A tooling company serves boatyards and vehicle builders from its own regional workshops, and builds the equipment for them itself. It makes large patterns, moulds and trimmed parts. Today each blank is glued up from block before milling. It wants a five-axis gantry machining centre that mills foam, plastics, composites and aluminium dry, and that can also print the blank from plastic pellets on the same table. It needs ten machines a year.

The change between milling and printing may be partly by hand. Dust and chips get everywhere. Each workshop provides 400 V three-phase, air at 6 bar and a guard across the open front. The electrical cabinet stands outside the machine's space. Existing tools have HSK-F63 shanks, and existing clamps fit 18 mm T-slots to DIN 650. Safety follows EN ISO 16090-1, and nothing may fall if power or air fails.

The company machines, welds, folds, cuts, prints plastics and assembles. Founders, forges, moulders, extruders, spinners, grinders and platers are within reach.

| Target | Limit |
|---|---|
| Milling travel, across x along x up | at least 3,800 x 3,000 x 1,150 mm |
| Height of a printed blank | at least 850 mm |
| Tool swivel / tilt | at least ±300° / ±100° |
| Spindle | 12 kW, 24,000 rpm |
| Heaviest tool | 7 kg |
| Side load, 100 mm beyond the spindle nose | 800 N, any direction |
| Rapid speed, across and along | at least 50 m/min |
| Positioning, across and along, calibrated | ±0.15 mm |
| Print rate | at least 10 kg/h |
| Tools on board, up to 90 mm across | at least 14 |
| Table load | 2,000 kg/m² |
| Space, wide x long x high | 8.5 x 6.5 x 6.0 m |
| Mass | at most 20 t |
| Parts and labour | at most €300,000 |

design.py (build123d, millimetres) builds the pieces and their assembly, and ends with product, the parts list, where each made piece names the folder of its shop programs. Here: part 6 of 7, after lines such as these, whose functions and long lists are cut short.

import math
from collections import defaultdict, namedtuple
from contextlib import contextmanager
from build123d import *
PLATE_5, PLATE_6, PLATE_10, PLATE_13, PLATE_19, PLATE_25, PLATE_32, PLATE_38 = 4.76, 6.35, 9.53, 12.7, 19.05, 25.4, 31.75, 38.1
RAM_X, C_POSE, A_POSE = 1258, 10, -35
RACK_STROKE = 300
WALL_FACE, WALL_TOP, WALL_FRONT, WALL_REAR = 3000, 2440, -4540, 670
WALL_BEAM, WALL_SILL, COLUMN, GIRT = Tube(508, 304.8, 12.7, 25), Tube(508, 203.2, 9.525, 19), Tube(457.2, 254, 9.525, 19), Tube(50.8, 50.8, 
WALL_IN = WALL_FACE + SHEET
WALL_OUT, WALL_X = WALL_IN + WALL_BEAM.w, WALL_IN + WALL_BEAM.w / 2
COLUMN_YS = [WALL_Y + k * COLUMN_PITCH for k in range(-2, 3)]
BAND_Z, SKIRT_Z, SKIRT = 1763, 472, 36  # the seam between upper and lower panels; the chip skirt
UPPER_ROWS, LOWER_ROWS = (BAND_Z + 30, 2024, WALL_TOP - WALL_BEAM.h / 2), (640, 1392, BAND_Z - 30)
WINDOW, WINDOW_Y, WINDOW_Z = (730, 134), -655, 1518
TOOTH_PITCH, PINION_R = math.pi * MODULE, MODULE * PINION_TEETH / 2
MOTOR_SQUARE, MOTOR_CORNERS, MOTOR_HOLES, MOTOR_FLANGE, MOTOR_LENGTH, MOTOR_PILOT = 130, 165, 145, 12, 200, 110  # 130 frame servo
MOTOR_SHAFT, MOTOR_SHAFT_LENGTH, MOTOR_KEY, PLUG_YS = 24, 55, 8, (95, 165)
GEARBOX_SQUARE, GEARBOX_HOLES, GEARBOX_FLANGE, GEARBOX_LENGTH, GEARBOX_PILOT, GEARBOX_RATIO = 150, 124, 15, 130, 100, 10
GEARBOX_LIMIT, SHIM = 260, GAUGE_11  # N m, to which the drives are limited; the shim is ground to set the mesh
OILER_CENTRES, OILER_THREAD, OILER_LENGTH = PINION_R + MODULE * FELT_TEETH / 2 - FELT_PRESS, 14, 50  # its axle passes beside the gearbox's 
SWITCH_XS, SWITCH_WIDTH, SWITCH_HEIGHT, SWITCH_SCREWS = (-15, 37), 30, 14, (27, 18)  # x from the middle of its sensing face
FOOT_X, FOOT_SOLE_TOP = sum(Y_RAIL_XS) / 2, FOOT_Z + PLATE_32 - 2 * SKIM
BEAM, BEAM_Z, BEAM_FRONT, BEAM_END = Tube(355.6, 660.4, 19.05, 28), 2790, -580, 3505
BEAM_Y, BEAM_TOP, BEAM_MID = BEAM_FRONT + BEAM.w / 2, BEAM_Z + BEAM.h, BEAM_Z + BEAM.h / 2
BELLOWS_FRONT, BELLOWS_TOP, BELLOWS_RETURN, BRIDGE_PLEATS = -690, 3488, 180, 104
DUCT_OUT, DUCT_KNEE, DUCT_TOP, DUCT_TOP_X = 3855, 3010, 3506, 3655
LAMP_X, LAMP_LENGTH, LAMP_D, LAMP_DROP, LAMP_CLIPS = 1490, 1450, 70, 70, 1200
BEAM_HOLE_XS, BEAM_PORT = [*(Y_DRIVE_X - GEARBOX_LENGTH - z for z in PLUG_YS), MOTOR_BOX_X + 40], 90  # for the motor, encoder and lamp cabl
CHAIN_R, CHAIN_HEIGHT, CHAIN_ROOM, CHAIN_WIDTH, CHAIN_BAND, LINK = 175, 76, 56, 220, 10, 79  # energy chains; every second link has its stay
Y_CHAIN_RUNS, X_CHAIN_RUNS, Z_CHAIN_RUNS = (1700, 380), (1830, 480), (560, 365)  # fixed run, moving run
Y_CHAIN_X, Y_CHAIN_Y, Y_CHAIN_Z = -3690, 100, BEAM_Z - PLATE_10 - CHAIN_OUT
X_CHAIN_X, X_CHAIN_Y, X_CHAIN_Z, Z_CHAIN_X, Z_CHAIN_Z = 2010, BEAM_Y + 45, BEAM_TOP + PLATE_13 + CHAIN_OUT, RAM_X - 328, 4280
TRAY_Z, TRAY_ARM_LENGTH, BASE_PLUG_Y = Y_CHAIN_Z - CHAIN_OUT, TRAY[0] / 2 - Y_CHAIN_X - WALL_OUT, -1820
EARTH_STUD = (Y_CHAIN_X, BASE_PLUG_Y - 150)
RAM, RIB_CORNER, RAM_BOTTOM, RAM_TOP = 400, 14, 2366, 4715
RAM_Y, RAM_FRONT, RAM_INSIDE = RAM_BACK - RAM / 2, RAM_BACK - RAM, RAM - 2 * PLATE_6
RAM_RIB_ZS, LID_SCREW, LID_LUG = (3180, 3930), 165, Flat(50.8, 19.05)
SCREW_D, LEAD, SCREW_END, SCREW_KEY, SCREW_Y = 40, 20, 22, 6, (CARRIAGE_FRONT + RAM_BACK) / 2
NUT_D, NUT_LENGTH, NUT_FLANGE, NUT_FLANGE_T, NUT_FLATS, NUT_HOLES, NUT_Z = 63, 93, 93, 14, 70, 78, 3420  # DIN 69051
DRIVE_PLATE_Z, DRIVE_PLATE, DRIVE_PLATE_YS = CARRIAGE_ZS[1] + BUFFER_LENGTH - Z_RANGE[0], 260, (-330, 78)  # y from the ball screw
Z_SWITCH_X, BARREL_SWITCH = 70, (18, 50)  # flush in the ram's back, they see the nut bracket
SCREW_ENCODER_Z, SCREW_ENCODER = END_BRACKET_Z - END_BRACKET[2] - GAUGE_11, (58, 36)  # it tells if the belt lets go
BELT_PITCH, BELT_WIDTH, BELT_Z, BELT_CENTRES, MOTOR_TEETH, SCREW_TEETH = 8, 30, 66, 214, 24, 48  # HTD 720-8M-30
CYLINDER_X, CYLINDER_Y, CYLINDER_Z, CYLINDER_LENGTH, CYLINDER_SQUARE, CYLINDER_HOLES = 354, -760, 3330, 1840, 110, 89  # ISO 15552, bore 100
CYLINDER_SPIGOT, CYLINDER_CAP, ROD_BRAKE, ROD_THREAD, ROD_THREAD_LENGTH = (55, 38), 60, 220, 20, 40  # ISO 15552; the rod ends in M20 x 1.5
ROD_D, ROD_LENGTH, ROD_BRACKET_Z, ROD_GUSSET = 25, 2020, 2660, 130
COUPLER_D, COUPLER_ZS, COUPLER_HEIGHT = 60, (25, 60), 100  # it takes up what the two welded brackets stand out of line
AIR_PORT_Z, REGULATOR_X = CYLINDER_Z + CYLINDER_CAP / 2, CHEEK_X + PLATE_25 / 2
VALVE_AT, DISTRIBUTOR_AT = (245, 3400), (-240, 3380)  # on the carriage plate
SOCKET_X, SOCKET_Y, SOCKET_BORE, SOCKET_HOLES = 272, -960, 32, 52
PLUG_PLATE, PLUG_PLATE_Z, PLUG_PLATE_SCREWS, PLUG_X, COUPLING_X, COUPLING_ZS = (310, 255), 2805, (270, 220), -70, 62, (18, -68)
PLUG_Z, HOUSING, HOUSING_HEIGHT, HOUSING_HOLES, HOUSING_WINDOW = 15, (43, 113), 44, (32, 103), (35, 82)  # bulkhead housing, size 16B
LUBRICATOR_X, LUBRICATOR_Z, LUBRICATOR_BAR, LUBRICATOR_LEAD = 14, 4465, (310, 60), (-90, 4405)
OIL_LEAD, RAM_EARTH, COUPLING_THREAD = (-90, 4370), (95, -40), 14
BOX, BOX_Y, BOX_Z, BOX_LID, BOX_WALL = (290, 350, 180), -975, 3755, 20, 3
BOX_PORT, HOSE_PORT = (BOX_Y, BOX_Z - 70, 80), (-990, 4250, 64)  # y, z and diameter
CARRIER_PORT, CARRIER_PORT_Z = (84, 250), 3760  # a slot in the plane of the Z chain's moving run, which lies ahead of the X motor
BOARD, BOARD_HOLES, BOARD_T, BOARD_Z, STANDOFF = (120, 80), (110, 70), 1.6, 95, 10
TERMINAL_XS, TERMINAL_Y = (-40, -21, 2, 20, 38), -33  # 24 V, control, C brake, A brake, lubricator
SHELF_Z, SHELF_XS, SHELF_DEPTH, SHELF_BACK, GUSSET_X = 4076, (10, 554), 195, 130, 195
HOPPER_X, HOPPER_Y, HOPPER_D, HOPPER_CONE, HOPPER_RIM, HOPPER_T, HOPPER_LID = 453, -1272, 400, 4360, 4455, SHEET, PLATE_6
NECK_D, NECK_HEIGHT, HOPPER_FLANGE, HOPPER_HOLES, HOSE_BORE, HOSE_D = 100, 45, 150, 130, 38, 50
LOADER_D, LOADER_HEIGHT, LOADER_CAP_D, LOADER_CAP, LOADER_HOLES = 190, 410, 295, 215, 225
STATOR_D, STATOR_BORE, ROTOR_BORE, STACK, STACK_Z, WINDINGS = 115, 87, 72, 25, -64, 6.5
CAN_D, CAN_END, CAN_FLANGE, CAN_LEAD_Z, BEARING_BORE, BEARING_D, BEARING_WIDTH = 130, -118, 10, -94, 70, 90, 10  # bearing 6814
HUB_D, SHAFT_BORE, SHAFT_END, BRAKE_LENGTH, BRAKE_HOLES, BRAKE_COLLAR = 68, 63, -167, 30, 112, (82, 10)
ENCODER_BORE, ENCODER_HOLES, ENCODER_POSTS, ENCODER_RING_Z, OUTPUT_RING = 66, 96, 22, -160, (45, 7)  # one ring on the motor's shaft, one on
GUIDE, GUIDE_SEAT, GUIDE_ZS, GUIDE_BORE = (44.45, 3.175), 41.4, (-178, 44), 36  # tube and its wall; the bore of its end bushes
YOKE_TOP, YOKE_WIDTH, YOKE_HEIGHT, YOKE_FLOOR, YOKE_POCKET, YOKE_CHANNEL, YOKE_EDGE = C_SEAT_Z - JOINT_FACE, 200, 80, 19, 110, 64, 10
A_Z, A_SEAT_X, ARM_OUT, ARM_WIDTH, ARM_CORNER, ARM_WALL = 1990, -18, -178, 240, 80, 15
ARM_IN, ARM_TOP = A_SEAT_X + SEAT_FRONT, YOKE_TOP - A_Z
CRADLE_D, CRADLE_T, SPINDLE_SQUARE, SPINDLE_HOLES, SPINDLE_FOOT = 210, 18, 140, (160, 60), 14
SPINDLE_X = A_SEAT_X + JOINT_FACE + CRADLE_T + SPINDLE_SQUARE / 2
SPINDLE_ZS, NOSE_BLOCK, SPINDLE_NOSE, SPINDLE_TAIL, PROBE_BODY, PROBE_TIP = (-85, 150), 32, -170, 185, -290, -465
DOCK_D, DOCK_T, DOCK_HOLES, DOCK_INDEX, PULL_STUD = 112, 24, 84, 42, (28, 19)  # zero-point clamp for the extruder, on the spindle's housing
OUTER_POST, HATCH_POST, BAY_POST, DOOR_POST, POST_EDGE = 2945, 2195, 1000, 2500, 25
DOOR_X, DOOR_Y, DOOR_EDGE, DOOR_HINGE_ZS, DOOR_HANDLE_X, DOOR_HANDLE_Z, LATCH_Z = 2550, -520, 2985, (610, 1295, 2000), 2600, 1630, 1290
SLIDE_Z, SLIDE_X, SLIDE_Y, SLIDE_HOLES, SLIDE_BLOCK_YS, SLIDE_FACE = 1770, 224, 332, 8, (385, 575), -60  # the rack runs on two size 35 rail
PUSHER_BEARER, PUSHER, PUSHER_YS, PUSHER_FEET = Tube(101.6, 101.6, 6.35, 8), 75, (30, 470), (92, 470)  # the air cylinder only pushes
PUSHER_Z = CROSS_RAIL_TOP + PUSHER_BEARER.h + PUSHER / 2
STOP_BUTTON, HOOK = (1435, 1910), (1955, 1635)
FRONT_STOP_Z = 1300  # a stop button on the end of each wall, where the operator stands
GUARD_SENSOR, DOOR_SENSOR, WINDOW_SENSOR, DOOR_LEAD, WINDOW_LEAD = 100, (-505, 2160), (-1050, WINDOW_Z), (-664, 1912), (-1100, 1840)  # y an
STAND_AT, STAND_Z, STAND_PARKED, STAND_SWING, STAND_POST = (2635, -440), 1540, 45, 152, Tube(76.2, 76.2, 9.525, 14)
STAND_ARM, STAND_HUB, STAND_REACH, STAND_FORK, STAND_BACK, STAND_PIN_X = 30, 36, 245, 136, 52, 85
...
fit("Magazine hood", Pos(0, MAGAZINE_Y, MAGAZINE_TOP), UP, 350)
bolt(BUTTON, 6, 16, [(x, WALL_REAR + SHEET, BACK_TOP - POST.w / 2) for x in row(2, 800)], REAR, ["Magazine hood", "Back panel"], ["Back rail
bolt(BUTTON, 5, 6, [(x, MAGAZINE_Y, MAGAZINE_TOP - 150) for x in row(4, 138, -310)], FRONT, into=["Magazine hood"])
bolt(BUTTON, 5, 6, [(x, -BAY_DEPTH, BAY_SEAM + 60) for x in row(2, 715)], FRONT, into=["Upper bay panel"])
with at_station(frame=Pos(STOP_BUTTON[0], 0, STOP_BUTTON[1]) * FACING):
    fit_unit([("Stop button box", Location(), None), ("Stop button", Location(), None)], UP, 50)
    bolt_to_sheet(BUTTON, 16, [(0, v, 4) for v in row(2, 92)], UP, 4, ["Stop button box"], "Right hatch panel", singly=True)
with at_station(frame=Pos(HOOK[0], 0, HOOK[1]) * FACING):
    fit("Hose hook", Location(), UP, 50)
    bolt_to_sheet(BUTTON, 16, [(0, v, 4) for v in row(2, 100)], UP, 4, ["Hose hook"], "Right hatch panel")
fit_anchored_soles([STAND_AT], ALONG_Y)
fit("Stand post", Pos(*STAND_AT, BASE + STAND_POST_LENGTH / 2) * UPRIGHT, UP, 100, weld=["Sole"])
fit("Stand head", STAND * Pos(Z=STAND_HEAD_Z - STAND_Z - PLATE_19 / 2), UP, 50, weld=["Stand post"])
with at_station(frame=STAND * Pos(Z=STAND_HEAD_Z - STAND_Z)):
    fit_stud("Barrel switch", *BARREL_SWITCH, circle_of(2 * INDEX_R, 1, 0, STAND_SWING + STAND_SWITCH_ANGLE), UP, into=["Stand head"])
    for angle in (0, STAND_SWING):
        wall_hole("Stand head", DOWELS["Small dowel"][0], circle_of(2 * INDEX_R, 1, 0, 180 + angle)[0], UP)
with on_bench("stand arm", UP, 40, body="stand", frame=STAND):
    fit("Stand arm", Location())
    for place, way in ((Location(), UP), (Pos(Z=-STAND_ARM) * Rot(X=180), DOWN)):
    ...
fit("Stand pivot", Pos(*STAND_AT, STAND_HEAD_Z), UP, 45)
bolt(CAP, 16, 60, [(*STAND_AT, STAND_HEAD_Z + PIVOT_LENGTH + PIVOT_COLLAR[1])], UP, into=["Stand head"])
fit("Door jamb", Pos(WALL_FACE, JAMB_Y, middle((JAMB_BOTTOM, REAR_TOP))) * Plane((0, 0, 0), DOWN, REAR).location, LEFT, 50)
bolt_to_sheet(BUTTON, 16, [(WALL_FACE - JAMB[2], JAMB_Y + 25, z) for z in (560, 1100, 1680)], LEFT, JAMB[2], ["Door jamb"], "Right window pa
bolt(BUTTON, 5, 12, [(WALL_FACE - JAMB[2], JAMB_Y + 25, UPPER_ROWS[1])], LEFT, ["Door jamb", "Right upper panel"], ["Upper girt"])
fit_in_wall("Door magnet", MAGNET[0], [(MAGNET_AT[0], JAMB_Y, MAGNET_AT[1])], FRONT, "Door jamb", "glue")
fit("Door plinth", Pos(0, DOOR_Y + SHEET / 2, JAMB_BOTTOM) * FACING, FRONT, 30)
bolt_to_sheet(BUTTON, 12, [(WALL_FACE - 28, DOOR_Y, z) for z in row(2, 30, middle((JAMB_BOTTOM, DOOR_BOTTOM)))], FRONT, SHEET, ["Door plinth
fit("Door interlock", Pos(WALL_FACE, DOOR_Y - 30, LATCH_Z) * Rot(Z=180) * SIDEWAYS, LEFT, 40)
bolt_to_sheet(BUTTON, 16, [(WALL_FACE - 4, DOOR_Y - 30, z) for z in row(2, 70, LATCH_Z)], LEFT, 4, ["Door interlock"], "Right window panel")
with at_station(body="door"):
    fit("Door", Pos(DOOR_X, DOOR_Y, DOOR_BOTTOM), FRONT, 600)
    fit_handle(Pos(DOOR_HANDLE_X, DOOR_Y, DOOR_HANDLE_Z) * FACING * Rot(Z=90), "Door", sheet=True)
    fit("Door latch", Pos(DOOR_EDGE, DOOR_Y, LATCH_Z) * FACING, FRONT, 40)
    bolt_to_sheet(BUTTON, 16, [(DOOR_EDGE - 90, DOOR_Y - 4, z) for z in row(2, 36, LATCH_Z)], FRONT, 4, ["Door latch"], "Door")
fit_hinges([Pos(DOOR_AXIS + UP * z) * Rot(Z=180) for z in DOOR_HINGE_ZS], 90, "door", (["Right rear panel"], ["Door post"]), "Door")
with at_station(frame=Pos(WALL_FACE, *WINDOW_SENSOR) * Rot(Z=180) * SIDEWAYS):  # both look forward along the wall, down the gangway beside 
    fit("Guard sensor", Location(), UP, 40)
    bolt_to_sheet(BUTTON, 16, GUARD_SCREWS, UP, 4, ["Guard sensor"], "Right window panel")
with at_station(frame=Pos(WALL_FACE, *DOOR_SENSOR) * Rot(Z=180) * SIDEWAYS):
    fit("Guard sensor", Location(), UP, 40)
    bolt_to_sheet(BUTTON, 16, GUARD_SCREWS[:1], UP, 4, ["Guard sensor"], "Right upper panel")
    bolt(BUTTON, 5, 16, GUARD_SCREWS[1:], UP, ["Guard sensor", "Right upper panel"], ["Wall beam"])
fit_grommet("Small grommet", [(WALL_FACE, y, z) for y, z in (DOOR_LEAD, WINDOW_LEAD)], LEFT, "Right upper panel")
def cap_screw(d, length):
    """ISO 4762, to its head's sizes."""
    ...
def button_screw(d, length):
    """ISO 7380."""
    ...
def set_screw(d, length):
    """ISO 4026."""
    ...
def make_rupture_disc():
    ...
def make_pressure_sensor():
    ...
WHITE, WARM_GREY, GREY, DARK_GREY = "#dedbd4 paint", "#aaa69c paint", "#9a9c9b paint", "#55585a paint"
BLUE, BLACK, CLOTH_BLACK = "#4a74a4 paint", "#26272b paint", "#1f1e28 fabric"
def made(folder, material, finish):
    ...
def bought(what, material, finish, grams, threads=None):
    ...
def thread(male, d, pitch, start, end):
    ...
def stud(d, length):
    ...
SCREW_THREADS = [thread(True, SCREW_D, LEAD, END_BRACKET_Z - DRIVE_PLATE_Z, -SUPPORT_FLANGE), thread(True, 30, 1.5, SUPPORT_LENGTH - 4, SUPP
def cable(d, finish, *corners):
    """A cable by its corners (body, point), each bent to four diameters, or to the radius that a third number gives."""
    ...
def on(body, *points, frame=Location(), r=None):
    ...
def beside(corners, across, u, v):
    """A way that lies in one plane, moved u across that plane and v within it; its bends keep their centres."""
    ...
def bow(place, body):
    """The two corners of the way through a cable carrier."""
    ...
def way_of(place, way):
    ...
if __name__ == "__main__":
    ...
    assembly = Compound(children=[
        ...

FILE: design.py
        *placed("Rupture disc", make_rupture_disc()),  # Rupture disc
        *placed("Pressure sensor", make_pressure_sensor()),  # Pressure sensor
        *placed("Button screw M5x6", button_screw(5, 6)),  # Button screw M5x6
        *placed("Button screw M5x8", button_screw(5, 8)),  # Button screw M5x8
        *placed("Button screw M5x12", button_screw(5, 12)),  # Button screw M5x12
        *placed("Button screw M5x16", button_screw(5, 16)),  # Button screw M5x16
        *placed("Button screw M5x25", button_screw(5, 25)),  # Button screw M5x25
        *placed("Button screw M5x30", button_screw(5, 30)),  # Button screw M5x30
        *placed("Button screw M6x8", button_screw(6, 8)),  # Button screw M6x8
        *placed("Button screw M6x10", button_screw(6, 10)),  # Button screw M6x10
        *placed("Button screw M6x12", button_screw(6, 12)),  # Button screw M6x12
        *placed("Button screw M6x16", button_screw(6, 16)),  # Button screw M6x16
        *placed("Button screw M6x20", button_screw(6, 20)),  # Button screw M6x20
        *placed("Button screw M8x35", button_screw(8, 35)),  # Button screw M8x35
        *placed("Cap screw M3x6", cap_screw(3, 6)),  # Cap screw M3x6
        *placed("Cap screw M3x30", cap_screw(3, 30)),  # Cap screw M3x30
        *placed("Cap screw M4x10", cap_screw(4, 10)),  # Cap screw M4x10
        *placed("Cap screw M4x12", cap_screw(4, 12)),  # Cap screw M4x12
        *placed("Cap screw M4x16", cap_screw(4, 16)),  # Cap screw M4x16
        *placed("Cap screw M5x16", cap_screw(5, 16)),  # Cap screw M5x16
        *placed("Cap screw M5x20", cap_screw(5, 20)),  # Cap screw M5x20
        *placed("Cap screw M5x30", cap_screw(5, 30)),  # Cap screw M5x30
        *placed("Cap screw M5x35", cap_screw(5, 35)),  # Cap screw M5x35
        *placed("Cap screw M5x40", cap_screw(5, 40)),  # Cap screw M5x40
        *placed("Cap screw M6x10", cap_screw(6, 10)),  # Cap screw M6x10
        *placed("Cap screw M6x12", cap_screw(6, 12)),  # Cap screw M6x12
        *placed("Cap screw M6x14", cap_screw(6, 14)),  # Cap screw M6x14
        *placed("Cap screw M6x16", cap_screw(6, 16)),  # Cap screw M6x16
        *placed("Cap screw M6x20", cap_screw(6, 20)),  # Cap screw M6x20
        *placed("Cap screw M6x25", cap_screw(6, 25)),  # Cap screw M6x25
        *placed("Cap screw M6x30", cap_screw(6, 30)),  # Cap screw M6x30
        *placed("Cap screw M8x16", cap_screw(8, 16)),  # Cap screw M8x16
        *placed("Cap screw M8x20", cap_screw(8, 20)),  # Cap screw M8x20
        *placed("Cap screw M8x25", cap_screw(8, 25)),  # Cap screw M8x25
        *placed("Cap screw M8x30", cap_screw(8, 30)),  # Cap screw M8x30
        *placed("Cap screw M8x35", cap_screw(8, 35)),  # Cap screw M8x35
        *placed("Cap screw M8x40", cap_screw(8, 40)),  # Cap screw M8x40
        *placed("Cap screw M10x25", cap_screw(10, 25)),  # Cap screw M10x25
        *placed("Cap screw M10x30", cap_screw(10, 30)),  # Cap screw M10x30
        *placed("Cap screw M10x40", cap_screw(10, 40)),  # Cap screw M10x40
        *placed("Cap screw M10x50", cap_screw(10, 50)),  # Cap screw M10x50
        *placed("Cap screw M10x55", cap_screw(10, 55)),  # Cap screw M10x55
        *placed("Cap screw M10x60", cap_screw(10, 60)),  # Cap screw M10x60
        *placed("Cap screw M10x90", cap_screw(10, 90)),  # Cap screw M10x90
        *placed("Cap screw M12x25", cap_screw(12, 25)),  # Cap screw M12x25
        *placed("Cap screw M12x40", cap_screw(12, 40)),  # Cap screw M12x40
        *placed("Cap screw M12x50", cap_screw(12, 50)),  # Cap screw M12x50
        *placed("Cap screw M12x120", cap_screw(12, 120)),  # Cap screw M12x120
        *placed("Cap screw M16x50", cap_screw(16, 50)),  # Cap screw M16x50
        *placed("Cap screw M16x60", cap_screw(16, 60)),  # Cap screw M16x60
        *placed("Cap screw M20x55", cap_screw(20, 55)),  # Cap screw M20x55
        *placed("Set screw M5x8", set_screw(5, 8)),  # Set screw M5x8
        *placed("Set screw M6x16", set_screw(6, 16)),  # Set screw M6x16
        *placed("Set screw M8x12", set_screw(8, 12)),  # Set screw M8x12
    ])

    def servo_joints(axis):
        servo = SERVOS[axis]
        return [{"name": f"{axis} {part}", "type": "hinge", "on": servo["on"], "moves": f"{axis} {part}", "at": servo["at"], "axis": servo["axis"]} for part in ("rotor", "shaft") if f"{axis} {part}" in BODIES]

    def geared(axis, drive, ratio):
        return {"follows": f"{axis} rotor", "drive": drive, "ratio": ratio, "between": SERVOS[axis]["gears"], "unit": True}

    def racked(axis, drive, rack, sense):
        return {"follows": f"{axis} shaft", "drive": drive, "ratio": sense * math.degrees(1 / PINION_R), "between": [SERVOS[axis]["output"], rack]}

    RACK_FORCE = 14.3 * GEARBOX_RATIO * 0.95 / (PINION_R / 1000)  # N from one 3 kW servo
    RACK_PEAK = GEARBOX_LIMIT / (PINION_R / 1000)
    SCREW_FORCE = 12.7 * SCREW_TEETH / MOTOR_TEETH * math.tau * 0.9 / (LEAD / 1000)
    Z_MOTOR_AT = [RAM_X, SCREW_Y - BELT_CENTRES, DRIVE_PLATE_Z]
    DOCKED = SPINDLE * Pos(SPINDLE_SQUARE / 2 + DOCK_T + DOCK_FACE, 0, -DOCK_Z) * Rot(Z=180)

    # ---- ways that the cables share
    BLACK_LEAD, ORANGE_LEAD, GREY_LEAD, EARTH_LEAD, BLUE_HOSE, CLEAR_HOSE = "black rubber", "#c8641e plastic", "#5a5d60 plastic", "#6fa83c plastic", "#2f78d0 plastic", "#dcdcdc plastic"
    BEND, HEAD_BEND, TWIST_LENGTH = 150, 43, 1100  # the pellet hose sets the first; the head's torsion cables bear a turn a metre
    ROWS, PELLET_LANE, AIR_LANE = row(4, CHAIN_ROOM / 4), (-75, 0), (87, 0)  # across a carrier, and toward the inside of its bow
    DUCT_Y, DUCT_X, OVER_BEAM, WINDOW_LEVEL = BEAM_FRONT + 75, -DUCT_TOP_X - 5, middle((BEAM_TOP, DUCT_TOP)), BELLOWS_TOP + 30
    X_FIXED_END, X_MOVING_END = (X_CHAIN_X - run for run in X_CHAIN_RUNS)
    Z_FIXED_RUN, Z_MOVING_RUN, PORT_TOP = Z_CHAIN_Y + CHAIN_R, Z_CHAIN_Y - CHAIN_R, CARRIER_PORT_Z + CARRIER_PORT[1] / 2
    YOKE_LEVEL, COVER_X = ARM_TOP - YOKE_HEIGHT + 21, A_SEAT_X + GUIDE_ZS[0] - HEAD_BEND - 1
    Y_WAY = [*on("frame", (Y_CHAIN_X, BASE_PLUG_Y + 55, Y_CHAIN_Z - CHAIN_R)), *bow(Y_CHAIN, "frame"), *on("bridge", *((Y_CHAIN_X, DUCT_Y, Y_CHAIN_Z + CHAIN_R + z) for z in (0, BEND + 60)), r=BEND)]
    X_WAY = [*on("bridge", *((x, X_CHAIN_Y, z) for x, z in ((DUCT_X, OVER_BEAM - BEND - 60), (DUCT_X, OVER_BEAM), (X_FIXED_END - 400, OVER_BEAM), (X_FIXED_END - 130, X_CHAIN_Z - CHAIN_R))), r=BEND),
             *bow(X_CHAIN, "bridge"), *on("carriage", (X_MOVING_END - 150, X_CHAIN_Y, X_CHAIN_Z + CHAIN_R))]
    Z_WAY = [*on("carriage", *((Z_CHAIN_X, Z_FIXED_RUN + y, WINDOW_LEVEL + z) for y, z in ((385, 205), (225, 0), (0, 0))), r=BEND), *bow(Z_CHAIN, "carriage"), *on("ram", (Z_CHAIN_X, Z_MOVING_RUN, PORT_TOP))]
    HEAD_WAY = [*on("ram", (0, 0, ARM_TOP + TWIST_LENGTH), frame=HEAD), *on("head", (0, 0, YOKE_LEVEL), (COVER_X, 0, YOKE_LEVEL), (COVER_X, 0, 0), frame=HEAD, r=HEAD_BEND), *on("cradle", (SPINDLE_X - SPINDLE_SQUARE / 2 + 28, 0, 0), frame=HEAD)]
    BOX_FRAME, LOADER = Pos(RAM_X + RAM / 2, BOX_Y, BOX_Z) * SIDEWAYS, Pos(RAM_X + HOPPER_X, HOPPER_Y, HOPPER_RIM + HOPPER_LID)
    PLUG_FRAME, LUBRICATOR = Pos(RAM_X, RAM_FRONT, PLUG_PLATE_Z) * FACING, Pos(RAM_X, RAM_FRONT)
    Y_MOTORS, X_MOTOR, EXTRUDER_MOTOR, Z_MOTOR_PLACE = PLACES["Servo motor"][:2], *PLACES["Servo motor"][2:], PLACES["Z servo motor"][0]
    VALVE, DISTRIBUTOR = PLACES["Brake valve"][0], PLACES["Oil distributor"][0]
    SERVO_LEADS, SWITCH_LEAD = ((0, 14, ORANGE_LEAD), (1, 9, GREY_LEAD)), (4.5, BLACK_LEAD)
    taken = dict.fromkeys(ROWS, -50)

    def lane(d, finish):
        """The next free place in the carriers: hoses lie in the outer row, thick leads in the middle ones."""
        v = ROWS[0] if finish == BLUE_HOSE else min(ROWS[1:3] if d > 10 else ROWS, key=taken.get)
        taken[v] += d + 2
        return taken[v] - d / 2, v

    def over_bridge(u, v):
        return beside(Y_WAY, RIGHT, u, v) + beside(X_WAY, FRONT, u, v)

    def up_carriage(u, v):
        """Down a slope, on which the lanes fan out, through the post's window and the Z carrier, and round into the ram's side."""
        (body, start, r), *rest, (_, end) = beside(Z_WAY, RIGHT, u, v)
        turn = RAM_X - RAM / 2 - 10 - end.X
        return [(body, start + (rest[0][1] - start).normalized() * u, r), *rest, ("ram", end + DOWN * turn, turn)]

    def in_ram(u, v, x):
        *way, port = up_carriage(u, v)
        return [*way, port, ("ram", Vector(RAM_X + x, port[1].Y, port[1].Z))]

    def in_beam(y, z, x):
        return on("bridge", *((at, BEAM_Y + y, BEAM_MID + z) for at in (DUCT_X + 50, x)))

    def to_beam(d, finish, k, x, *rest):
        """Into the beam, at place k round its port, and along it to x."""
        return cable(d, finish, *beside(Y_WAY, RIGHT, *lane(d, finish)), *in_beam(*circle_of(54, 8, 0)[k][:2], x), *rest)

    def to_carriage(d, finish, corners, *rest):
        """Over the bridge, and so many corners toward the Z carrier."""
        u, v = lane(d, finish)
        return cable(d, finish, *over_bridge(u, v), *up_carriage(u, v)[:corners], *rest)

    def to_ram(d, finish, *rest):
        """Through all three carriers into the ram, and back to its middle, clear of the pellet hose."""
        u, v = lane(d, finish)
        way = in_ram(u, v, 70 - RAM / 2 - v)
        return cable(d, finish, *over_bridge(u, v), *way, ("ram", way[-1][1] + REAR * (RAM_Y - Z_MOVING_RUN)), *rest)

    def in_head(u, v, corners=len(HEAD_WAY)):
        return beside(HEAD_WAY, way_of(HEAD, REAR), u, v)[:corners]

    def to_spindle(d, finish, u, v):
        return to_ram(d, finish, *in_head(u, v))

    def to_plug(motor, k, body, back):
        """Down onto a servo's power (0) or encoder (1) plug."""
        return on(body, *((row(2, 30)[k], MOTOR_SQUARE / 2 + 45 + y, -PLUG_YS[k]) for y in (back, 0)), frame=motor)

    def to_end(name, k, body, end, way):
        """Straight onto the point end of copy k, from way."""
        return on(body, Vector(end) + way, end, frame=PLACES[name][k])

    def at_board(k):
        """Between the port behind the terminal box and terminal k of the board."""
        u, v = TERMINAL_XS[k], BOX_PORT[1] - BOX_Z
        return on("ram", (u / 2, v, -120), (u / 2, v, 65), (u, BOARD_Z - 70, 20), (u, BOARD_Z + TERMINAL_Y - 4, 20), frame=BOX_FRAME)

    def to_drive(frame, body, part, start):
        """To the winding, brake or encoder of a head axis, from start along that axis."""
        u, v, w = {"motor": (0, STATOR_D / 2 - 3, CAN_LEAD_Z), "brake": (20, CAN_D / 2 - 3, CAN_END - 20), "encoder": (0, 41, CAN_END - BRAKE_LENGTH - ENCODER_POSTS - 6)}[part]
        return on(body, *([(u, v, start)] if part == "encoder" else [(u, 92, start), (u, 92, w)]), (u, v, w), frame=frame)

    def over_tray(k):
        """Up the left wall and down onto the base connector."""
        y = row(13, 8.2, BASE_PLUG_Y)[k]
        return on("frame", (-WALL_OUT - 25, y, TRAY_Z + 150), (Y_CHAIN_X, y, TRAY_Z + 150), (Y_CHAIN_X, y, TRAY_Z + 90))

    def on_floor(k, x, y=WALL_REAR - 300):
        """Round the back of the machine and along the left wall."""
        back, side, foot = WALL_REAR + 160 + 10 * k, -WALL_OUT - 170 - 10 * k, over_tray(k)[0][1]
        return on("frame", *((*at, 4) for at in ((x, y), (x, back), (side, back), (side, foot.Y), (foot.X, foot.Y)))) + over_tray(k)

    def in_right_wall(k, y, z):
        gap, low, x = DOOR_Y + 90 + 10 * k if y > COLUMN_YS[3] - COLUMN.h else y, LOWER_ROWS[0] - 160 - 10 * k, DOOR_POST + 200 + 10 * k
        past_column = [(WALL_IN + 30, y, z), (WALL_IN + 30, gap, z)] if gap != y else []
        return on("frame", *past_column, (WALL_IN + 150, gap, z), (WALL_IN + 150, gap, low + 120), (WALL_IN + 25, gap, low), (WALL_IN + 25, WALL_REAR - 300, low), (x, WALL_REAR - 300, low)) + on_floor(k, x)

    def from_rack(k, *start):
        x = -40 - 12 * k
        return on("frame", *start, (x, *start[-1][1:]), (x, WALL_REAR - 300, SLIDE_Z - 50)) + on_floor(k, x)

    def from_front_stop(x):
        return on("frame", *((x, WALL_FRONT - 40, z) for z in (FRONT_STOP_Z - 38, 4)))

    # The cabinet stands by itself, with the main switch and a breaker for each rail. The leads of the moving axes end at the base connector
    # and those of the fixed sensors beside it. Rails from the cabinet:
    #   400 V three-phase, 63 A: servo drives for Y right, Y left, X and the extruder (3 kW, 7 A, 14 A peak), and Z (4 kW, 9 A, 19 A peak), each
    #     lead 4 x 2.5 mm2 with a brake pair that its drive switches; C and A (3 A, 7 A peak, 4 x 1 mm2); and the spindle inverter (12 kW, 27 A,
    #     four screened single cores of 6 mm2 for 90 C, and a lead for thermistor and clamp sensors). Each encoder has a screened lead to its
    #     drive, at 5 V. C and A read their output's own angle and count its turns without power, so they need no reference run.
    #   230 V, 16 A, from one phase and neutral: loader (1.1 kW) and, through solid-state relays and the extruder socket, three heater bands (800 W each) and the nozzle
    #     heater (150 W). Thermocouples and melt pressure have a screened lead of their own; a limiter with its own contactor stands behind the
    #     relays, and the screw stops below the set heat and at 200 bar.
    #   24 V, 20 A: five servo brakes (0.8 A each), six air valves (0.1 A each), the probe's radio receiver on the cabinet's roof (0.25 A, to the
    #     CNC's probe input), two lamps (1.7 A each), six limit switches, the end switches of rack and stand, guard sensors, screw encoder,
    #     brake valve (0.2 A), and the distribution board, fused at 4 A, whose three switched outputs feed the C brake, the A brake and the lubricator (0.83 A each).
    #     A tool change waits for the rack's switch, and docking for the stand's.
    #   The three stop buttons, the door interlock and the guard sensors lie in two channels of the safety controller. It brakes the axes on
    #     their drives (stop category 1), then drops the contactors and cuts the heaters, the brakes' 24 V and the brake valve. It also shuts the
    #     rod brake if Z motor and ball screw disagree, or if the air fails. With the door open it allows set-up speed only. The guard across the front is the site's.
    #   Air at 6 bar: balance cylinder (16 bore, from a receiver through the relieving regulator) and rod brake. Tool release, blow nozzle,
    #     nose purge, dock release and either side of the rack's cylinder have each a hose and a valve of their own in the cabinet.
    #   Coolant: flow and return for spindle and extruder. Pellets: suction hose to the loader, hopper, feed hose, self-closing coupling.
    #   Oil: from the lubricator through the distributor to the ball nut and the three felt pinions.
    #   Earth: 16 mm2 from the base connector to studs of their own on frame and ram; every motor, heater and loader lead has an earth core.
    # The extruder's conduit and coolant hoses are parked under its stand. The pellet hose that is put between ram and extruder by hand isn't drawn
    BOX_X, BOX_FRONT, BOX_BOTTOM, LOOP_Z = EXTRUDER_BOX_AT[0], DOCK_PLATE.w / 2, EXTRUDER_BOX_AT[1] - EXTRUDER_BOX[1] / 2, -950
    HEATER_ENDS = [*((BARREL_D / 2 + 24, z) for z in HEATER_ZS), (NOZZLE_D / 2 + 5, -BARREL_LENGTH - middle(NOZZLE_HEATER_ZS))]
    cables = [
        # to the head
        *(to_spindle(7.5, finish, *at) for finish, at in ((BLACK_LEAD, (-6, 13)), (BLACK_LEAD, (-14, -1)), (BLACK_LEAD, (-12, 7)), (EARTH_LEAD, (4, 1)))),
        to_spindle(6, GREY_LEAD, -3, 6),
        *(to_spindle(10, BLUE_HOSE, *at) for at in ((3, 12), (-5, -3))),  # coolant
        *(to_spindle(d, BLUE_HOSE, *at) for d, at in ((8, (14, 2)), (6, (13, -6)), (4, (13, 9)), (4, (8, 6)))),  # tool release, blow nozzle, purge, dock
        to_ram(8, ORANGE_LEAD, *in_head(3, -14, 3), *to_drive(A_FRAME, "head", "motor", COVER_X + 14 - A_SEAT_X)),
        to_ram(6, BLACK_LEAD, *in_head(7, -7, 3), *to_drive(A_FRAME, "head", "encoder", COVER_X + 7 - A_SEAT_X)),
        cable(4, BLACK_LEAD, *at_board(3)[::-1], *in_head(10, -11, 3), *to_drive(A_FRAME, "head", "brake", COVER_X + 11 - A_SEAT_X)),
        cable(9, BLACK_LEAD, *on("cradle", (-45, 55, SPINDLE_ZS[0] - 32), (-55, 80, SPINDLE_NOSE - 40), (-30, 50, SPINDLE_NOSE - 100), frame=SPINDLE)),  # blow nozzle
        # to the ram
        to_ram(8, BLACK_LEAD, *to_drive(C_FRAME, "ram", "motor", -400)),
        to_ram(6, BLACK_LEAD, *to_drive(C_FRAME, "ram", "encoder", -400)),
        cable(4, BLACK_LEAD, *at_board(2)[::-1], *to_drive(C_FRAME, "ram", "brake", -400)),
        *(to_ram(d, BLACK_LEAD, *to_plug(Z_MOTOR_PLACE, k, "ram", 55)) for k, d, _ in SERVO_LEADS),
        *(to_ram(*SWITCH_LEAD, *on("ram", (RAM_X + Z_SWITCH_X, RAM_Y + 100, CARRIER_PORT_Z + z)), *to_end("Barrel switch", k, "ram", (0, 0, -BARREL_SWITCH[1] - 10), DOWN * 25)) for k, z in enumerate((-300, 100))),
        to_ram(6, BLACK_LEAD, *on("ram", *((RAM_X + x, y, z) for x, y, z in ((Z_SWITCH_X - 40, RAM_Y + 100, RAM_RIB_ZS[0]), (Z_SWITCH_X, RAM_Y + 100, SCREW_ENCODER_Z - 70), (Z_SWITCH_X, SCREW_Y - 15, SCREW_ENCODER_Z - 70), (0, SCREW_Y, SCREW_ENCODER_Z - 70), (0, SCREW_Y, SCREW_ENCODER_Z - SCREW_ENCODER[1]))))),
        *(to_ram(d, BLACK_LEAD, *on("ram", (RAM_X + PLUG_X - 18 * k, RAM_Y - 50, RAM_RIB_ZS[0])), *on("ram", (PLUG_X, z, -70 - 16 * k), (PLUG_X, z, PLATE_6), frame=PLUG_FRAME))
          for k, (d, z) in enumerate(zip((14, 9, 11, 9), row(4, -19, PLUG_Z)))),  # the extruder's motor, encoder, heaters and sensors
        *(cable(10, BLUE_HOSE, *in_head(*at, 1), *on("ram", (COUPLING_X, z + 250, -depth), (COUPLING_X, z, -depth), (COUPLING_X, z, PLATE_6 - 21), frame=PLUG_FRAME))
          for at, z, depth in zip(((3, 12), (-5, -3)), COUPLING_ZS, (70, 85))),  # teed off the spindle's flow and return; the tees aren't drawn
        to_ram(7, EARTH_LEAD, *on("ram", (25, BOX_PORT[1] - BOX_Z + 18, -120), (25, BOX_PORT[1] - BOX_Z + 18, 45), (*RAM_EARTH, 45), (*RAM_EARTH, BOX_WALL + 6), frame=BOX_FRAME)),
        to_ram(9, BLACK_LEAD, *at_board(0)),
        to_ram(4, BLACK_LEAD, *at_board(1)),
        cable(6, BLACK_LEAD, *at_board(4)[::-1], *on("ram", *((LUBRICATOR_LEAD[0], y, LUBRICATOR_LEAD[1]) for y in (90, -45)), (-150, -55, LUBRICATOR_Z - 180), (-130, -60, LUBRICATOR_Z - 370), (LUBRICATOR_X - 35, -65, LUBRICATOR_Z - 380), (LUBRICATOR_X - 35, -65, LUBRICATOR_Z - 305), frame=LUBRICATOR)),
        to_ram(9, BLACK_LEAD, *on("ram", (0, -90, -120), (0, -90, BOX[2] / 2), (0, BOX[1] / 2 + 70, BOX[2] / 2), (-25, BOX[1] / 2 + 130, 170), frame=BOX_FRAME),
               *on("ram", (-225, 110, -240), (-240, -20, -150), (-215, -20, 20), (-130, -20, 100), (-150, -20, 182), frame=LOADER)),
        # pellets
        cable(46, BLACK_LEAD, *over_bridge(*PELLET_LANE), *in_ram(*PELLET_LANE, RAM / 2 - BEND + 5), *on("ram", *((RAM_X + x, *HOSE_PORT[:2]) for x in (RAM / 2 - BEND, RAM / 2)), r=BEND)),
        cable(HOSE_D, CLEAR_HOSE, *on("ram", (RAM_X + RAM / 2, *HOSE_PORT[:2])), *on("ram", (90, 282, -208), (330, 0, -120), (320, 0, 130), (200, 0, 250), (LOADER_D / 2 + 25, 0, 250), frame=LOADER)),
        cable(HOSE_D, CLEAR_HOSE, *on("ram", *((RAM_X + x, y, z) for x, y, z in ((HOPPER_X, HOPPER_Y, SHELF_Z - 75), (HOPPER_X, HOPPER_Y, 3880), (HOPPER_X + 35, HOPPER_Y, 3550), (HOPPER_X - 10, HOPPER_Y + 70, 3080), (SOCKET_X, SOCKET_Y, ROD_BRACKET_Z + 210), (SOCKET_X, SOCKET_Y, ROD_BRACKET_Z + 95))))),
        # to the carriage
        *(to_carriage(d, BLACK_LEAD, 3, *to_plug(X_MOTOR, k, "carriage", 150)) for k, d, _ in SERVO_LEADS),
        cable(23, BLACK_LEAD, *over_bridge(*AIR_LANE), *on("carriage", (X_MOVING_END - 150, BEAM_FRONT - 20, X_CHAIN_Z), *((RAM_X + REGULATOR_X + 180, y, WINDOW_LEVEL + 40) for y in (BEAM_FRONT - 10, CYLINDER_Y))), *to_end("Regulator", 0, "carriage", (0, 0, 94), UP * 85)),
        cable(23, BLACK_LEAD, *on("carriage", *((RAM_X + x, CYLINDER_Y, AIR_PORT_Z) for x in (REGULATOR_X, CYLINDER_X + CYLINDER_SQUARE / 2)))),
        to_carriage(8, BLUE_HOSE, 0, *on("carriage", (-60, 300, -130), (-10, 150, 60), (-10, 0, 60), (-10, 0, 25), frame=VALVE)),
        to_carriage(*SWITCH_LEAD, 0, *on("carriage", (-30, 300, -130), (0, 170, 12), (0, 62, 12), frame=VALVE)),
        cable(8, BLUE_HOSE, *on("carriage", (12, 0, 25), (12, 0, 75), (12, 90, 75), (CYLINDER_X - CYLINDER_SQUARE / 2 + 1 - VALVE_AT[0], 90, 75), frame=VALVE)),
        # oil
        cable(4, CLEAR_HOSE, *on("ram", (LUBRICATOR_X + 10, -55, LUBRICATOR_Z - 305), (LUBRICATOR_X + 10, -55, LUBRICATOR_Z - 345), (-105, -40, LUBRICATOR_Z - 345), (-115, -30, OIL_LEAD[1] - 40), *((OIL_LEAD[0], y, OIL_LEAD[1]) for y in (-25, 80)), frame=LUBRICATOR),
              *in_ram(*AIR_LANE, OIL_LEAD[0])[:2:-1], *on("carriage", (Z_CHAIN_X + AIR_LANE[0], Z_FIXED_RUN, WINDOW_LEVEL)), *to_end("Oil distributor", 0, "carriage", (0, 25, 18), REAR * 40)),
        cable(4, CLEAR_HOSE, *on("carriage", (15, 25, 18), (15, NUT_Z + NUT_FLANGE_T / 2 - DISTRIBUTOR_AT[1], 18), frame=DISTRIBUTOR), *to_end("Ball nut", 0, "carriage", (-NUT_FLANGE / 2, 0, NUT_FLANGE_T / 2), LEFT * 60)),
        cable(4, CLEAR_HOSE, *on("carriage", (15, -25, 18), (15, -80, 18), frame=DISTRIBUTOR), *to_end("Felt pinion axle", 2, "carriage", (0, 0, -OILER_LENGTH), DOWN * 30)),
        *(cable(4, CLEAR_HOSE, *on("carriage", (7 * way, 25, 18), (7 * way, WINDOW_LEVEL - DISTRIBUTOR_AT[1], 18), frame=DISTRIBUTOR), *up_carriage(AIR_LANE[0] + 6 * way, ROWS[3])[1::-1], *beside(X_WAY, FRONT, AIR_LANE[0] + 6 * way, ROWS[3])[::-1],
                *in_beam(4 * way, 0, way * BEAM_HOLE_XS[2]), *on("bridge", (way * BEAM_HOLE_XS[2], BEAM_Y + 5.5, BEAM_Z - 50), (way * BEAM_HOLE_XS[1], BEAM_Y + 60, BEAM_Z - 90)), *to_end("Felt pinion axle", k, "bridge", (0, 0, -OILER_LENGTH), DOWN * 50))
          for k, way in enumerate((1, -1))),
        # to the bridge
        *(to_beam(d, finish, 2 * k + 4 * j, way * BEAM_HOLE_XS[k], *on("bridge", *((way * BEAM_HOLE_XS[k], BEAM_Y, BEAM_Z + z) for z in (60, -30))), *to_plug(motor, k, "bridge", 45))
          for j, (motor, way) in enumerate(zip(Y_MOTORS, (1, -1))) for k, d, finish in SERVO_LEADS),
        *(to_beam(7, BLACK_LEAD, k, way * BEAM_HOLE_XS[2], *on("bridge", *((way * x, BEAM_Y - 2, z) for x, z in ((BEAM_HOLE_XS[2], BEAM_Z - 30), (LAMP_X + LAMP_LENGTH / 2 + 100, BEAM_Z - 30), (LAMP_X + LAMP_LENGTH / 2 + 50, BEAM_Z - LAMP_DROP), (LAMP_X + LAMP_LENGTH / 2, BEAM_Z - LAMP_DROP)))))
          for k, way in ((1, 1), (7, -1))),
        *(to_beam(*SWITCH_LEAD, 2 * k - 1, at.X, *on("bridge", at + REAR * 60, at + FRONT * 20), *to_end("Limit switch", k, "bridge", (SWITCH_XS[1], 0, SWITCH_HEIGHT / 2), RIGHT * 40)) for k, at in enumerate(X_SWITCH_HOLES, 2)),
        # on the frame
        cable(7, EARTH_LEAD, *on("frame", *((EARTH_STUD[0], y, TRAY_Z + z) for y, z in ((BASE_PLUG_Y - 85, 48), (EARTH_STUD[1], 48), (EARTH_STUD[1], 8))))),
        *(cable(*SWITCH_LEAD, *to_end("Limit switch", k, "frame", (SWITCH_XS[1], 0, SWITCH_HEIGHT / 2), RIGHT * 40)[::-1], *on("frame", *((x, Y_END_YS[k] + way * 160, WALL_TOP + 2.4) for x in (-FOOT_X, -WALL_OUT - 25))), *over_tray(12 * k))
          for k, way in enumerate((-1, 1))),
        cable(7, BLACK_LEAD, *from_front_stop(-WALL_X), *on("frame", (-WALL_OUT - 180, WALL_FRONT - 40, 4), *((x, over_tray(1)[0][1].Y, 4) for x in (-WALL_OUT - 180, -WALL_OUT - 25))), *over_tray(1)),
        cable(7, BLACK_LEAD, *from_front_stop(WALL_X), *on_floor(11, WALL_OUT + 170, WALL_FRONT - 40)),
        cable(7, BLACK_LEAD, *on("frame", *((STOP_BUTTON[0], y, STOP_BUTTON[1]) for y in (0, WALL_REAR - 300))), *on_floor(6, STOP_BUTTON[0])),
        cable(6, BLACK_LEAD, *on("frame", (WALL_FACE, DOOR_Y - 30, LATCH_Z)), *in_right_wall(8, DOOR_Y - 30, LATCH_Z)),
        cable(8, BLACK_LEAD, *on("frame", *((WALL_FACE - x, y, z) for x, y, z in ((16, DOOR_SENSOR[0], DOOR_SENSOR[1] + 30), (16, DOOR_SENSOR[0], DOOR_SENSOR[1] + 90), (16, DOOR_LEAD[0] + 30, DOOR_SENSOR[1] + 20), (16, DOOR_LEAD[0] + 35, DOOR_LEAD[1] + 80), (40, *DOOR_LEAD)))), *in_right_wall(9, *DOOR_LEAD)),
        cable(8, BLACK_LEAD, *on("frame", *((WALL_FACE - x, y, z) for x, y, z in ((16, WINDOW_SENSOR[0], WINDOW_Z + 30), (16, WINDOW_LEAD[0] - 10, BAND_Z - 80), (16, WINDOW_LEAD[0] + 30, BAND_Z), (40, *WINDOW_LEAD)))), *in_right_wall(10, *WINDOW_LEAD)),
        cable(*SWITCH_LEAD, *to_end("Barrel switch", 2, "frame", (0, 0, -BARREL_SWITCH[1] - 10), DOWN * 40)[::-1], *on_floor(7, STAND_AT[0] + 110, STAND_AT[1])),
        *(cable(8, BLUE_HOSE, *from_rack(k, (-PUSHER / 2, y, PUSHER_Z))) for k, y in zip((4, 5), row(2, span(PUSHER_YS) - 50, middle(PUSHER_YS)))),
        *(cable(*SWITCH_LEAD, *from_rack(k, *((0, y, PUSHER_Z + PUSHER / 2 + z) for z in (8, 30)))) for k, y in zip((2, 3), row(2, RACK_STROKE, middle(PUSHER_YS)))),
        # on the extruder
        *(cable(d, finish, *to_plug(EXTRUDER_MOTOR, k, "stand", 70)[::-1], *on("stand", *((BOX_X + 24 * k - 12, BOX_FRONT + 35, BOX_BOTTOM + EXTRUDER_BOX[1] + z) for z in (80, 0)), frame=EXTRUDER)) for k, d, finish in SERVO_LEADS),
        *(cable(5, "stainless steel", *on("stand", (0, y, z), (0, BOX_FRONT + 15 + 7 * k, z), *((BOX_X - 28, BOX_FRONT + 15 + 7 * k, to) for to in (z + 50, BOX_BOTTOM)), frame=EXTRUDER)) for k, (y, z) in enumerate(HEATER_ENDS)),
        cable(5, "stainless steel", *to_end("Pressure sensor", 0, "stand", (0, 0, 45), UP * 30)[::-1], *on("stand", *((BOX_X + 28, BOX_FRONT + 15, z) for z in (HEATER_ZS[2], BOX_BOTTOM)), frame=EXTRUDER)),

        cable(28, BLACK_LEAD, *on("stand", *((BOX_X + 8, BOX_FRONT + 42, z) for z in (BOX_BOTTOM, LOOP_Z)), (*PARKING_AT, LOOP_Z), frame=EXTRUDER), *on("stand", (0, 0, 80), frame=PLACES["Extruder plug"][0])),
        *(cable(10, BLUE_HOSE, *on("stand", *((COOLANT_X, way * (ADAPTER_WIDTH / 2 + y), z) for y, z in ((40, ADAPTER_T / 2), (80, ADAPTER_T / 2), (80, LOOP_Z + 70))), *((x, PARKING_AT[1], z) for z in (LOOP_Z + 70, -STAND_ARM - 40)), frame=EXTRUDER))
          for way, x in zip((-1, 1), PARKED_HOSE_XS)),
    ]

    product = {
        "name": "Hybrid gantry machining centre",
        "yearly": 10,
        "pieces": {
            "Sole": made("sole", "mild steel S235", DARK_GREY),
            "Table sole": made("table_sole", "mild steel S235", DARK_GREY),
            "Table sill": made("table_sill", "mild steel S235", DARK_GREY),
            "Table bearer": made("table_bearer", "mild steel S235", DARK_GREY),
            "Bearer cap": made("bearer_cap", "mild steel S235", DARK_GREY),
            "Front plank": made("front_plank", "aluminium 6063-T6", "aluminium"),
            "Table plank": made("table_plank", "aluminium 6063-T6", "aluminium"),
            "Rear plank": made("rear_plank", "aluminium 6063-T6", "aluminium"),
            "Wall sill": made("wall_sill", "mild steel S235", WHITE),
            "Wall column": made("wall_column", "mild steel S235", WHITE),
            "Wall beam": made("wall_beam", "mild steel S235", WHITE),
            "Lower girt": made("lower_girt", "mild steel S235", WHITE),
            "Upper girt": made("upper_girt", "mild steel S235", WHITE),
            "Y rail seat": made("y_rail_seat", "mild steel S235", WHITE),
            "Y rack seat": made("y_rack_seat", "mild steel S235", WHITE),
            "Y stop": made("y_stop", "mild steel S235", WHITE),
            "Tray arm": made("tray_arm", "mild steel S235", WHITE),
            "Carrier tray": made("carrier_tray", "mild steel S235", WHITE),
            "Wall end plate": made("wall_end_plate", "mild steel S235", WHITE),
            "Plinth panel": made("plinth_panel", "mild steel S235", WHITE),
            "Upper panel": made("upper_panel", "mild steel S235", WHITE),
            "Right upper panel": made("right_upper_panel", "mild steel S235", WHITE),
            "Left upper panel": made("left_upper_panel", "mild steel S235", WHITE),
            "Lower rear panel": made("lower_rear_panel", "mild steel S235", WHITE),
            "Lower panel": made("lower_panel", "mild steel S235", WHITE),
            "Right window panel": made("right_window_panel", "mild steel S235", WHITE),
            "Left window panel": made("left_window_panel", "mild steel S235", WHITE),
            "Window plate": made("window_plate", "mild steel S235", GREY),
            "Outer panel": made("outer_panel", "mild steel S235", WHITE),
            "Foot sole": made("foot_sole", "mild steel S235", WHITE),
            "Foot column": made("foot_column", "mild steel S235", WHITE),
            "Foot rib": made("foot_rib", "mild steel S235", WHITE),
            "Foot keel": made("foot_keel", "mild steel S235", WHITE),
            "Foot top": made("foot_top", "mild steel S235", WHITE),
            "Foot end plate": made("foot_end_plate", "mild steel S235", WHITE),
            "Y drive plate": made("y_drive_plate", "mild steel S235", WHITE),
            "Drive shim": made("drive_shim", "stainless steel 304", "stainless steel"),
            "Pinion washer": made("pinion_washer", "steel C45", "blackened steel"),
            "Motor box": made("motor_box", "mild steel S235", WHITE),
            "Motor box side": made("motor_box_side", "mild steel S235", WHITE),
            "Foot hood": made("foot_hood", "mild steel S235", WHITE),
            "Beam half": made("beam_half", "mild steel S235", WHITE),
            "Middle rib": made("middle_rib", "mild steel S235", WHITE),
            "Beam rib": made("beam_rib", "mild steel S235", WHITE),
            "Beam pad": made("beam_pad", "mild steel S235", WHITE),
            "Beam end plate": made("beam_end_plate", "mild steel S235", WHITE),
            "Upper bellows guide": made("upper_bellows_guide", "mild steel S235", WHITE),
            "Lower bellows guide": made("lower_bellows_guide", "mild steel S235", WHITE),
            "X rail seat": made("x_rail_seat", "mild steel S235", WHITE),
            "X rack seat": made("x_rack_seat", "mild steel S235", WHITE),
            "X stop": made("x_stop", "mild steel S235", WHITE),
            "Carrier pad": made("carrier_pad", "mild steel S235", WHITE),
            "Glide bar": made("glide_bar", "mild steel S235", WHITE),
            "Duct floor": made("duct_floor", "mild steel S235", WHITE),
            "Duct side": made("duct_side", "mild steel S235", WHITE),
            "Duct bar": made("duct_bar", "mild steel S235", WHITE),
            "Duct lid": made("duct_lid", "mild steel S235", WHITE),
            "Splice cover": made("splice_cover", "mild steel S235", WHITE),
            "Carriage plate": made("carriage_plate", "mild steel S235", GREY),
            "Carriage rib": made("carriage_rib", "mild steel S235", GREY),
            "Carriage cheek": made("carriage_cheek", "mild steel S235", WHITE),
            "Cylinder bracket": made("cylinder_bracket", "mild steel S235", WHITE),
            "Carrier arm": made("carrier_arm", "mild steel S235", WHITE),
            "Carrier post": made("carrier_post", "mild steel S235", GREY),
            "Block riser": made("block_riser", "mild steel S235", "blackened steel"),
            "Jack block": made("jack_block", "mild steel S235", "blackened steel"),
            "Nut bracket": made("nut_bracket", "mild steel S235", "blackened steel"),
            "Ram front": made("ram_front", "mild steel S235", BLUE),
            "Ram left side": made("ram_left_side", "mild steel S235", BLUE),
            "Ram right side": made("ram_right_side", "mild steel S235", BLUE),
            "Ram rib": made("ram_rib", "mild steel S235", BLUE),
            "Ram bulkhead": made("ram_bulkhead", "mild steel S235", BLUE),
            "Ram back": made("ram_back", "mild steel S235", BLUE),
            "Ram flange": made("ram_flange", "mild steel S235", GREY),
            "Lid lug": made("lid_lug", "mild steel S235", BLUE),
            "Rod bracket": made("rod_bracket", "mild steel S235", BLUE),
            "Rod gusset": made("rod_gusset", "mild steel S235", BLUE),
            "Shelf pad": made("shelf_pad", "mild steel S235", BLUE),
            "Ram lid": made("ram_lid", "mild steel S235", GREY),
            "Belt guard": made("belt_guard", "mild steel S235", BLUE),
            "Z drive plate": made("z_drive_plate", "aluminium 6061-T6", "aluminium"),
            "Z motor plate": made("z_motor_plate", "mild steel S235", "blackened steel"),
            "Bearing cap": made("bearing_cap", "mild steel S235", "blackened steel"),
            "End bracket": made("end_bracket", "mild steel S235", "blackened steel"),
            "Carrier bracket": made("carrier_bracket", "mild steel S235", BLUE),
            "Side guard": made("side_guard", "mild steel S235", BLUE),
            "Plug plate": made("plug_plate", "mild steel S235", BLUE),
            "Lubricator bar": made("lubricator_bar", "mild steel S235", BLUE),
            "Shelf back": made("shelf_back", "mild steel S235", WHITE),
            "Shelf": made("shelf", "mild steel S235", WHITE),
            "Shelf gusset": made("shelf_gusset", "mild steel S235", WHITE),
            "Hopper outlet": made("hopper_outlet", "stainless steel 304", "stainless steel"),
            "Hopper": made("hopper", "stainless steel 304", "stainless steel"),
            "Hopper lid": made("hopper_lid", "stainless steel 304", "stainless steel"),
            "Distribution board": made("distribution_board", "FR4", "green plastic"),
            "Collar": made("collar", "aluminium 6061-T6", BLACK),
            "Motor can": made("motor_can", "aluminium 6061-T6", "aluminium"),
            "Rotor shaft": made("rotor_shaft", "steel C45", "bright steel"),
            "Cable guide": made("cable_guide", "aluminium 6061-T6", "aluminium"),
            "Yoke": made("yoke", "aluminium 6061-T6", BLUE),
            "Yoke cover": made("yoke_cover", "mild steel S235", BLUE),
            "Arm": made("arm", "aluminium 6061-T6", BLUE),
            "Arm cover": made("arm_cover", "PA12", BLUE),
            "Cradle": made("cradle", "aluminium 6061-T6", BLACK),
            "Post sole": made("post_sole", "mild steel S235", WHITE),
            "Rear post": made("rear_post", "mild steel S235", WHITE),
            "Door post": made("door_post", "mild steel S235", WHITE),
            "Rack post": made("rack_post", "mild steel S235", WHITE),
            "Back post": made("back_post", "mild steel S235", WHITE),
            "Rear rail": made("rear_rail", "mild steel S235", WHITE),
            "Back rail": made("back_rail", "mild steel S235", WHITE),
            "Cross rail": made("cross_rail", "mild steel S235", WHITE),
            "Slide bearer": made("slide_bearer", "mild steel S235", WHITE),
            "Cylinder bearer": made("cylinder_bearer", "mild steel S235", WHITE),
            "Back panel": made("back_panel", "mild steel S235", WHITE),
            "Magazine hood": made("magazine_hood", "mild steel S235", WHITE),
            "Left rear panel": made("left_rear_panel", "mild steel S235", WHITE),
            "Right rear panel": made("right_rear_panel", "mild steel S235", WHITE),
            "Left hatch panel": made("left_hatch_panel", "mild steel S235", WHITE),
            "Right hatch panel": made("right_hatch_panel", "mild steel S235", WHITE),
            "Hatch": made("hatch", "aluminium 5052-H32", WHITE),
            "Lower bay panel": made("lower_bay_panel", "mild steel S235", WHITE),
            "Upper bay panel": made("upper_bay_panel", "mild steel S235", WHITE),
            "Flap frame": made("flap_frame", "mild steel S235", WHITE),
            "Flap": made("flap", "mild steel S235", WHITE),
            "Tool bar": made("tool_bar", "mild steel S235", WHITE),
            "Tool bar cap": made("tool_bar_cap", "mild steel S235", WHITE),
            "Rack hanger": made("rack_hanger", "mild steel S235", WHITE),
            "Slide arm": made("slide_arm", "mild steel S235", WHITE),
            "Slide pad": made("slide_pad", "mild steel S235", WHITE),
            "Slide plate": made("slide_plate", "mild steel S235", "#2c3850 paint"),
            "Slide strap": made("slide_strap", "mild steel S235", BLUE),
            "Door": made("door", "mild steel S235", WARM_GREY),
            "Door jamb": made("door_jamb", "aluminium 6063-T6", BLACK),
            "Door plinth": made("door_plinth", "mild steel S235", WARM_GREY),
            "Stand post": made("stand_post", "mild steel S235", WHITE),
            "Stand head": made("stand_head", "mild steel S235", WHITE),
            "Stand arm": made("stand_arm", "aluminium 6061-T6", "aluminium"),
            "Stand pivot": made("stand_pivot", "steel C45", "bright steel"),
            "Extruder adapter": made("extruder_adapter", "aluminium 6061-T6", "aluminium"),
            "Dock plate": made("dock_plate", "aluminium 6061-T6", "aluminium"),
            "Inlet tube": made("inlet_tube", "aluminium 6061-T6", "aluminium"),
            "Feed housing": made("feed_housing", "aluminium 6061-T6", "aluminium"),
            "Coupling sleeve": made("coupling_sleeve", "steel C45", "blackened steel"),
            "Nozzle": made("nozzle", "alloy steel 42CrMo4", "bright steel"),
            "Levelling anchor": bought("levelling anchor M20, grouted", "cast iron", GREY, 3000, threads("Levelling anchor")),
            "Y rail": bought("profile rail 45, 4515 long", "bearing steel", "ground steel", 47000),
            "X rail": bought("profile rail 35, 5280 long", "bearing steel", "ground steel", 33300),
            "Z rail": bought("profile rail 35, 2160 long", "bearing steel", "ground steel", 13600),
            "Rack rail": bought("profile rail 35, 640 long", "bearing steel", "ground steel", 4000),
            "Y runner block": bought("ball runner block for profile rail 45, long flanged, with wipers and lubrication unit, 94 kN", "bearing steel", "ground steel", 3700, threads("Y runner block")),
            "Runner block": bought("ball runner block for profile rail 35, long flanged, with wipers and lubrication unit, 60 kN", "bearing steel", "ground steel", 2060, threads("Runner block")),
            "Y rack": bought("gear rack module 3, 29 x 29, hardened and ground, 3581 long", "steel C45", "ground steel", 20700),
            "X rack": bought("gear rack module 3, 29 x 29, hardened and ground, 4430 long", "steel C45", "ground steel", 25600),
            "Pinion": bought("spur pinion module 3, 30 teeth, 33 wide, case hardened and ground, grade 6, bore 32 with keyway", "steel 16MnCr5", "ground steel", 1400),
            "Felt pinion axle": bought("felt lubricating pinion module 3, 29 teeth, 93 x 45, on a hollow axle M14 x 1.5", "steel", "zinc steel", 90, [stud(OILER_THREAD, OILER_LENGTH)]),
            "Felt pinion": bought("felt lubricating pinion module 3, 29 teeth, 93 x 45, on a hollow axle M14 x 1.5", "felt", "#d9d2bd fabric", 80),
            "Buffer": bought("rubber buffer 40 x 30 with stud M8", "rubber", "black rubber", 75, [stud(8, 20)]),
            "Shock absorber": bought("hydraulic shock absorber 45, stroke 75, 1300 J, with rear flange", "steel", "blackened steel", 1900),
            "Limit switch": bought("flat inductive limit switch 52 x 30 x 14, range 20 on all metals, 24 V", "PBT", "#d8b020 plastic", 60),
            "Barrel switch": bought("inductive limit switch M18 x 1, flush, range 5, 24 V", "brass", "nickel", 60, [stud(*BARREL_SWITCH)]),
            "Servo motor": bought("AC servo motor 130, 400 V, 3 kW, 14.3 N m, with absolute encoder and brake", "steel", BLACK, 11000),
            "Servo rotor": bought("AC servo motor 130, 400 V, 3 kW, 14.3 N m, with absolute encoder and brake", "steel", "bright steel", 3200),
            "Z servo motor": bought("AC servo motor 130, 400 V, 4 kW, 12.7 N m, with absolute encoder and spring brake", "steel", BLACK, 11500),
            "Z servo rotor": bought("AC servo motor 130, 400 V, 4 kW, 12.7 N m, with absolute encoder and spring brake", "steel", "bright steel", 3200),
            "Gearbox housing": bought("planetary gearbox 140, 10 to 1, 260 N m, 15 kN axial, 3 arcmin", "steel", BLACK, 8500, threads("Gearbox housing")),
            "Gearbox input": bought("planetary gearbox 140, 10 to 1, 260 N m, 15 kN axial, 3 arcmin", "steel", "bright steel", 600),
            "Gearbox output": bought("planetary gearbox 140, 10 to 1, 260 N m, 15 kN axial, 3 arcmin", "steel", "bright steel", 2400, threads("Gearbox output")),
            "Ball screw": bought("ball screw and nut 40 x 20, thread 1500 long", "bearing steel", "bright steel", 15000, SCREW_THREADS),
            "Ball nut": bought("ball screw and nut 40 x 20, thread 1500 long", "bearing steel", "bright steel", 1600, [thread(False, SCREW_D, LEAD, NUT_FLANGE_T - NUT_LENGTH, NUT_FLANGE_T)]),
            "Screw support": bought("flanged fixed bearing unit, bore 30, pilot 75, with paired angular contact bearings", "steel", "blackened steel", 1300),
            "Screw support sleeve": bought("flanged fixed bearing unit, bore 30, pilot 75, with paired angular contact bearings", "steel", "bright steel", 400),
            "Lock nut": bought("precision lock nut M30 x 1.5", "steel", "blackened steel", 90, [thread(False, 30, 1.5, 0, 14)]),
            "End bearing outer ring": bought("ball bearing 6205-2RS, 25 x 52 x 15", "bearing steel", "bright steel", 75),
            "End bearing inner ring": bought("ball bearing 6205-2RS, 25 x 52 x 15", "bearing steel", "bright steel", 55),
            "Screw encoder": bought("non-contact shaft-end safety encoder 58, 24 V", "aluminium", BLACK, 200),
            "Screw pulley": bought("timing pulley HTD 8M, 48 teeth, 30 mm belt, bore 22, keyway", "steel", "blackened steel", 3200, threads("Screw pulley")),
            "Motor pulley": bought("timing pulley HTD 8M, 24 teeth, 30 mm belt, bore 24, keyway", "steel", "blackened steel", 800, threads("Motor pulley")),
            "Timing belt": bought("timing belt HTD 720-8M-30", "rubber", "black rubber", 110),
            "Balance cylinder": bought("air cylinder ISO 15552, bore 100, stroke 1460, 10 bar, with spring-applied rod brake 10 kN, released by air", "aluminium", "aluminium", 22000, threads("Balance cylinder")),
            "Balance rod": bought("air cylinder ISO 15552, bore 100, stroke 1460, 10 bar, with spring-applied rod brake 10 kN, released by air", "steel", "chrome", 9100, [thread(True, ROD_THREAD, 1.5, 0, -ROD_THREAD_LENGTH)]),
            "Rod coupler": bought("self-aligning rod coupler M20 x 1.5, 18 kN, floats 2 mm and 5 degrees each way", "steel", "blackened steel", 1200, [thread(True, ROD_THREAD, 1.5, 0, -ROD_THREAD_LENGTH), thread(False, ROD_THREAD, 1.5, COUPLER_HEIGHT, COUPLER_HEIGHT - ROD_THREAD_LENGTH - 4)]),
            "Rod nut": bought("all-metal lock nut M20 x 1.5", "steel", "zinc steel", 60, [thread(False, ROD_THREAD, 1.5, 0, -16)]),
            "Regulator": bought("relieving precision regulator G1/2 with gauge and non-return valve, 10 bar", "aluminium", DARK_GREY, 960),
            "Brake valve": bought("monitored 3/2 dump valve G1/4, 24 V 5 W, normally vented", "aluminium", BLACK, 250),
            "Oil distributor": bought("piston distributor for oil, four metered outlets", "brass", "brass", 380),
            "Reducer housing": bought("strain wave reducer, hollow unit 40, 100 to 1, 265 N m, bore 46, with crossed roller output bearing", "alloy steel", "grey steel", 5236),
            "Reducer input": bought("strain wave reducer, hollow unit 40, 100 to 1, 265 N m, bore 46, with crossed roller output bearing", "alloy steel", "bright steel", 660, threads("Reducer input")),
            "Reducer output": bought("strain wave reducer, hollow unit 40, 100 to 1, 265 N m, bore 46, with crossed roller output bearing", "bearing steel", "bright steel", 1540, threads("Reducer output")),
            "Frameless stator": bought("frameless torque motor 115 x 25, bore 72, 4.3 N m, 400 V winding", "laminated silicon steel", "copper", 920),
            "Frameless rotor": bought("frameless torque motor 115 x 25, bore 72, 4.3 N m, 400 V winding", "steel ring with neodymium magnets", "nickel", 367),
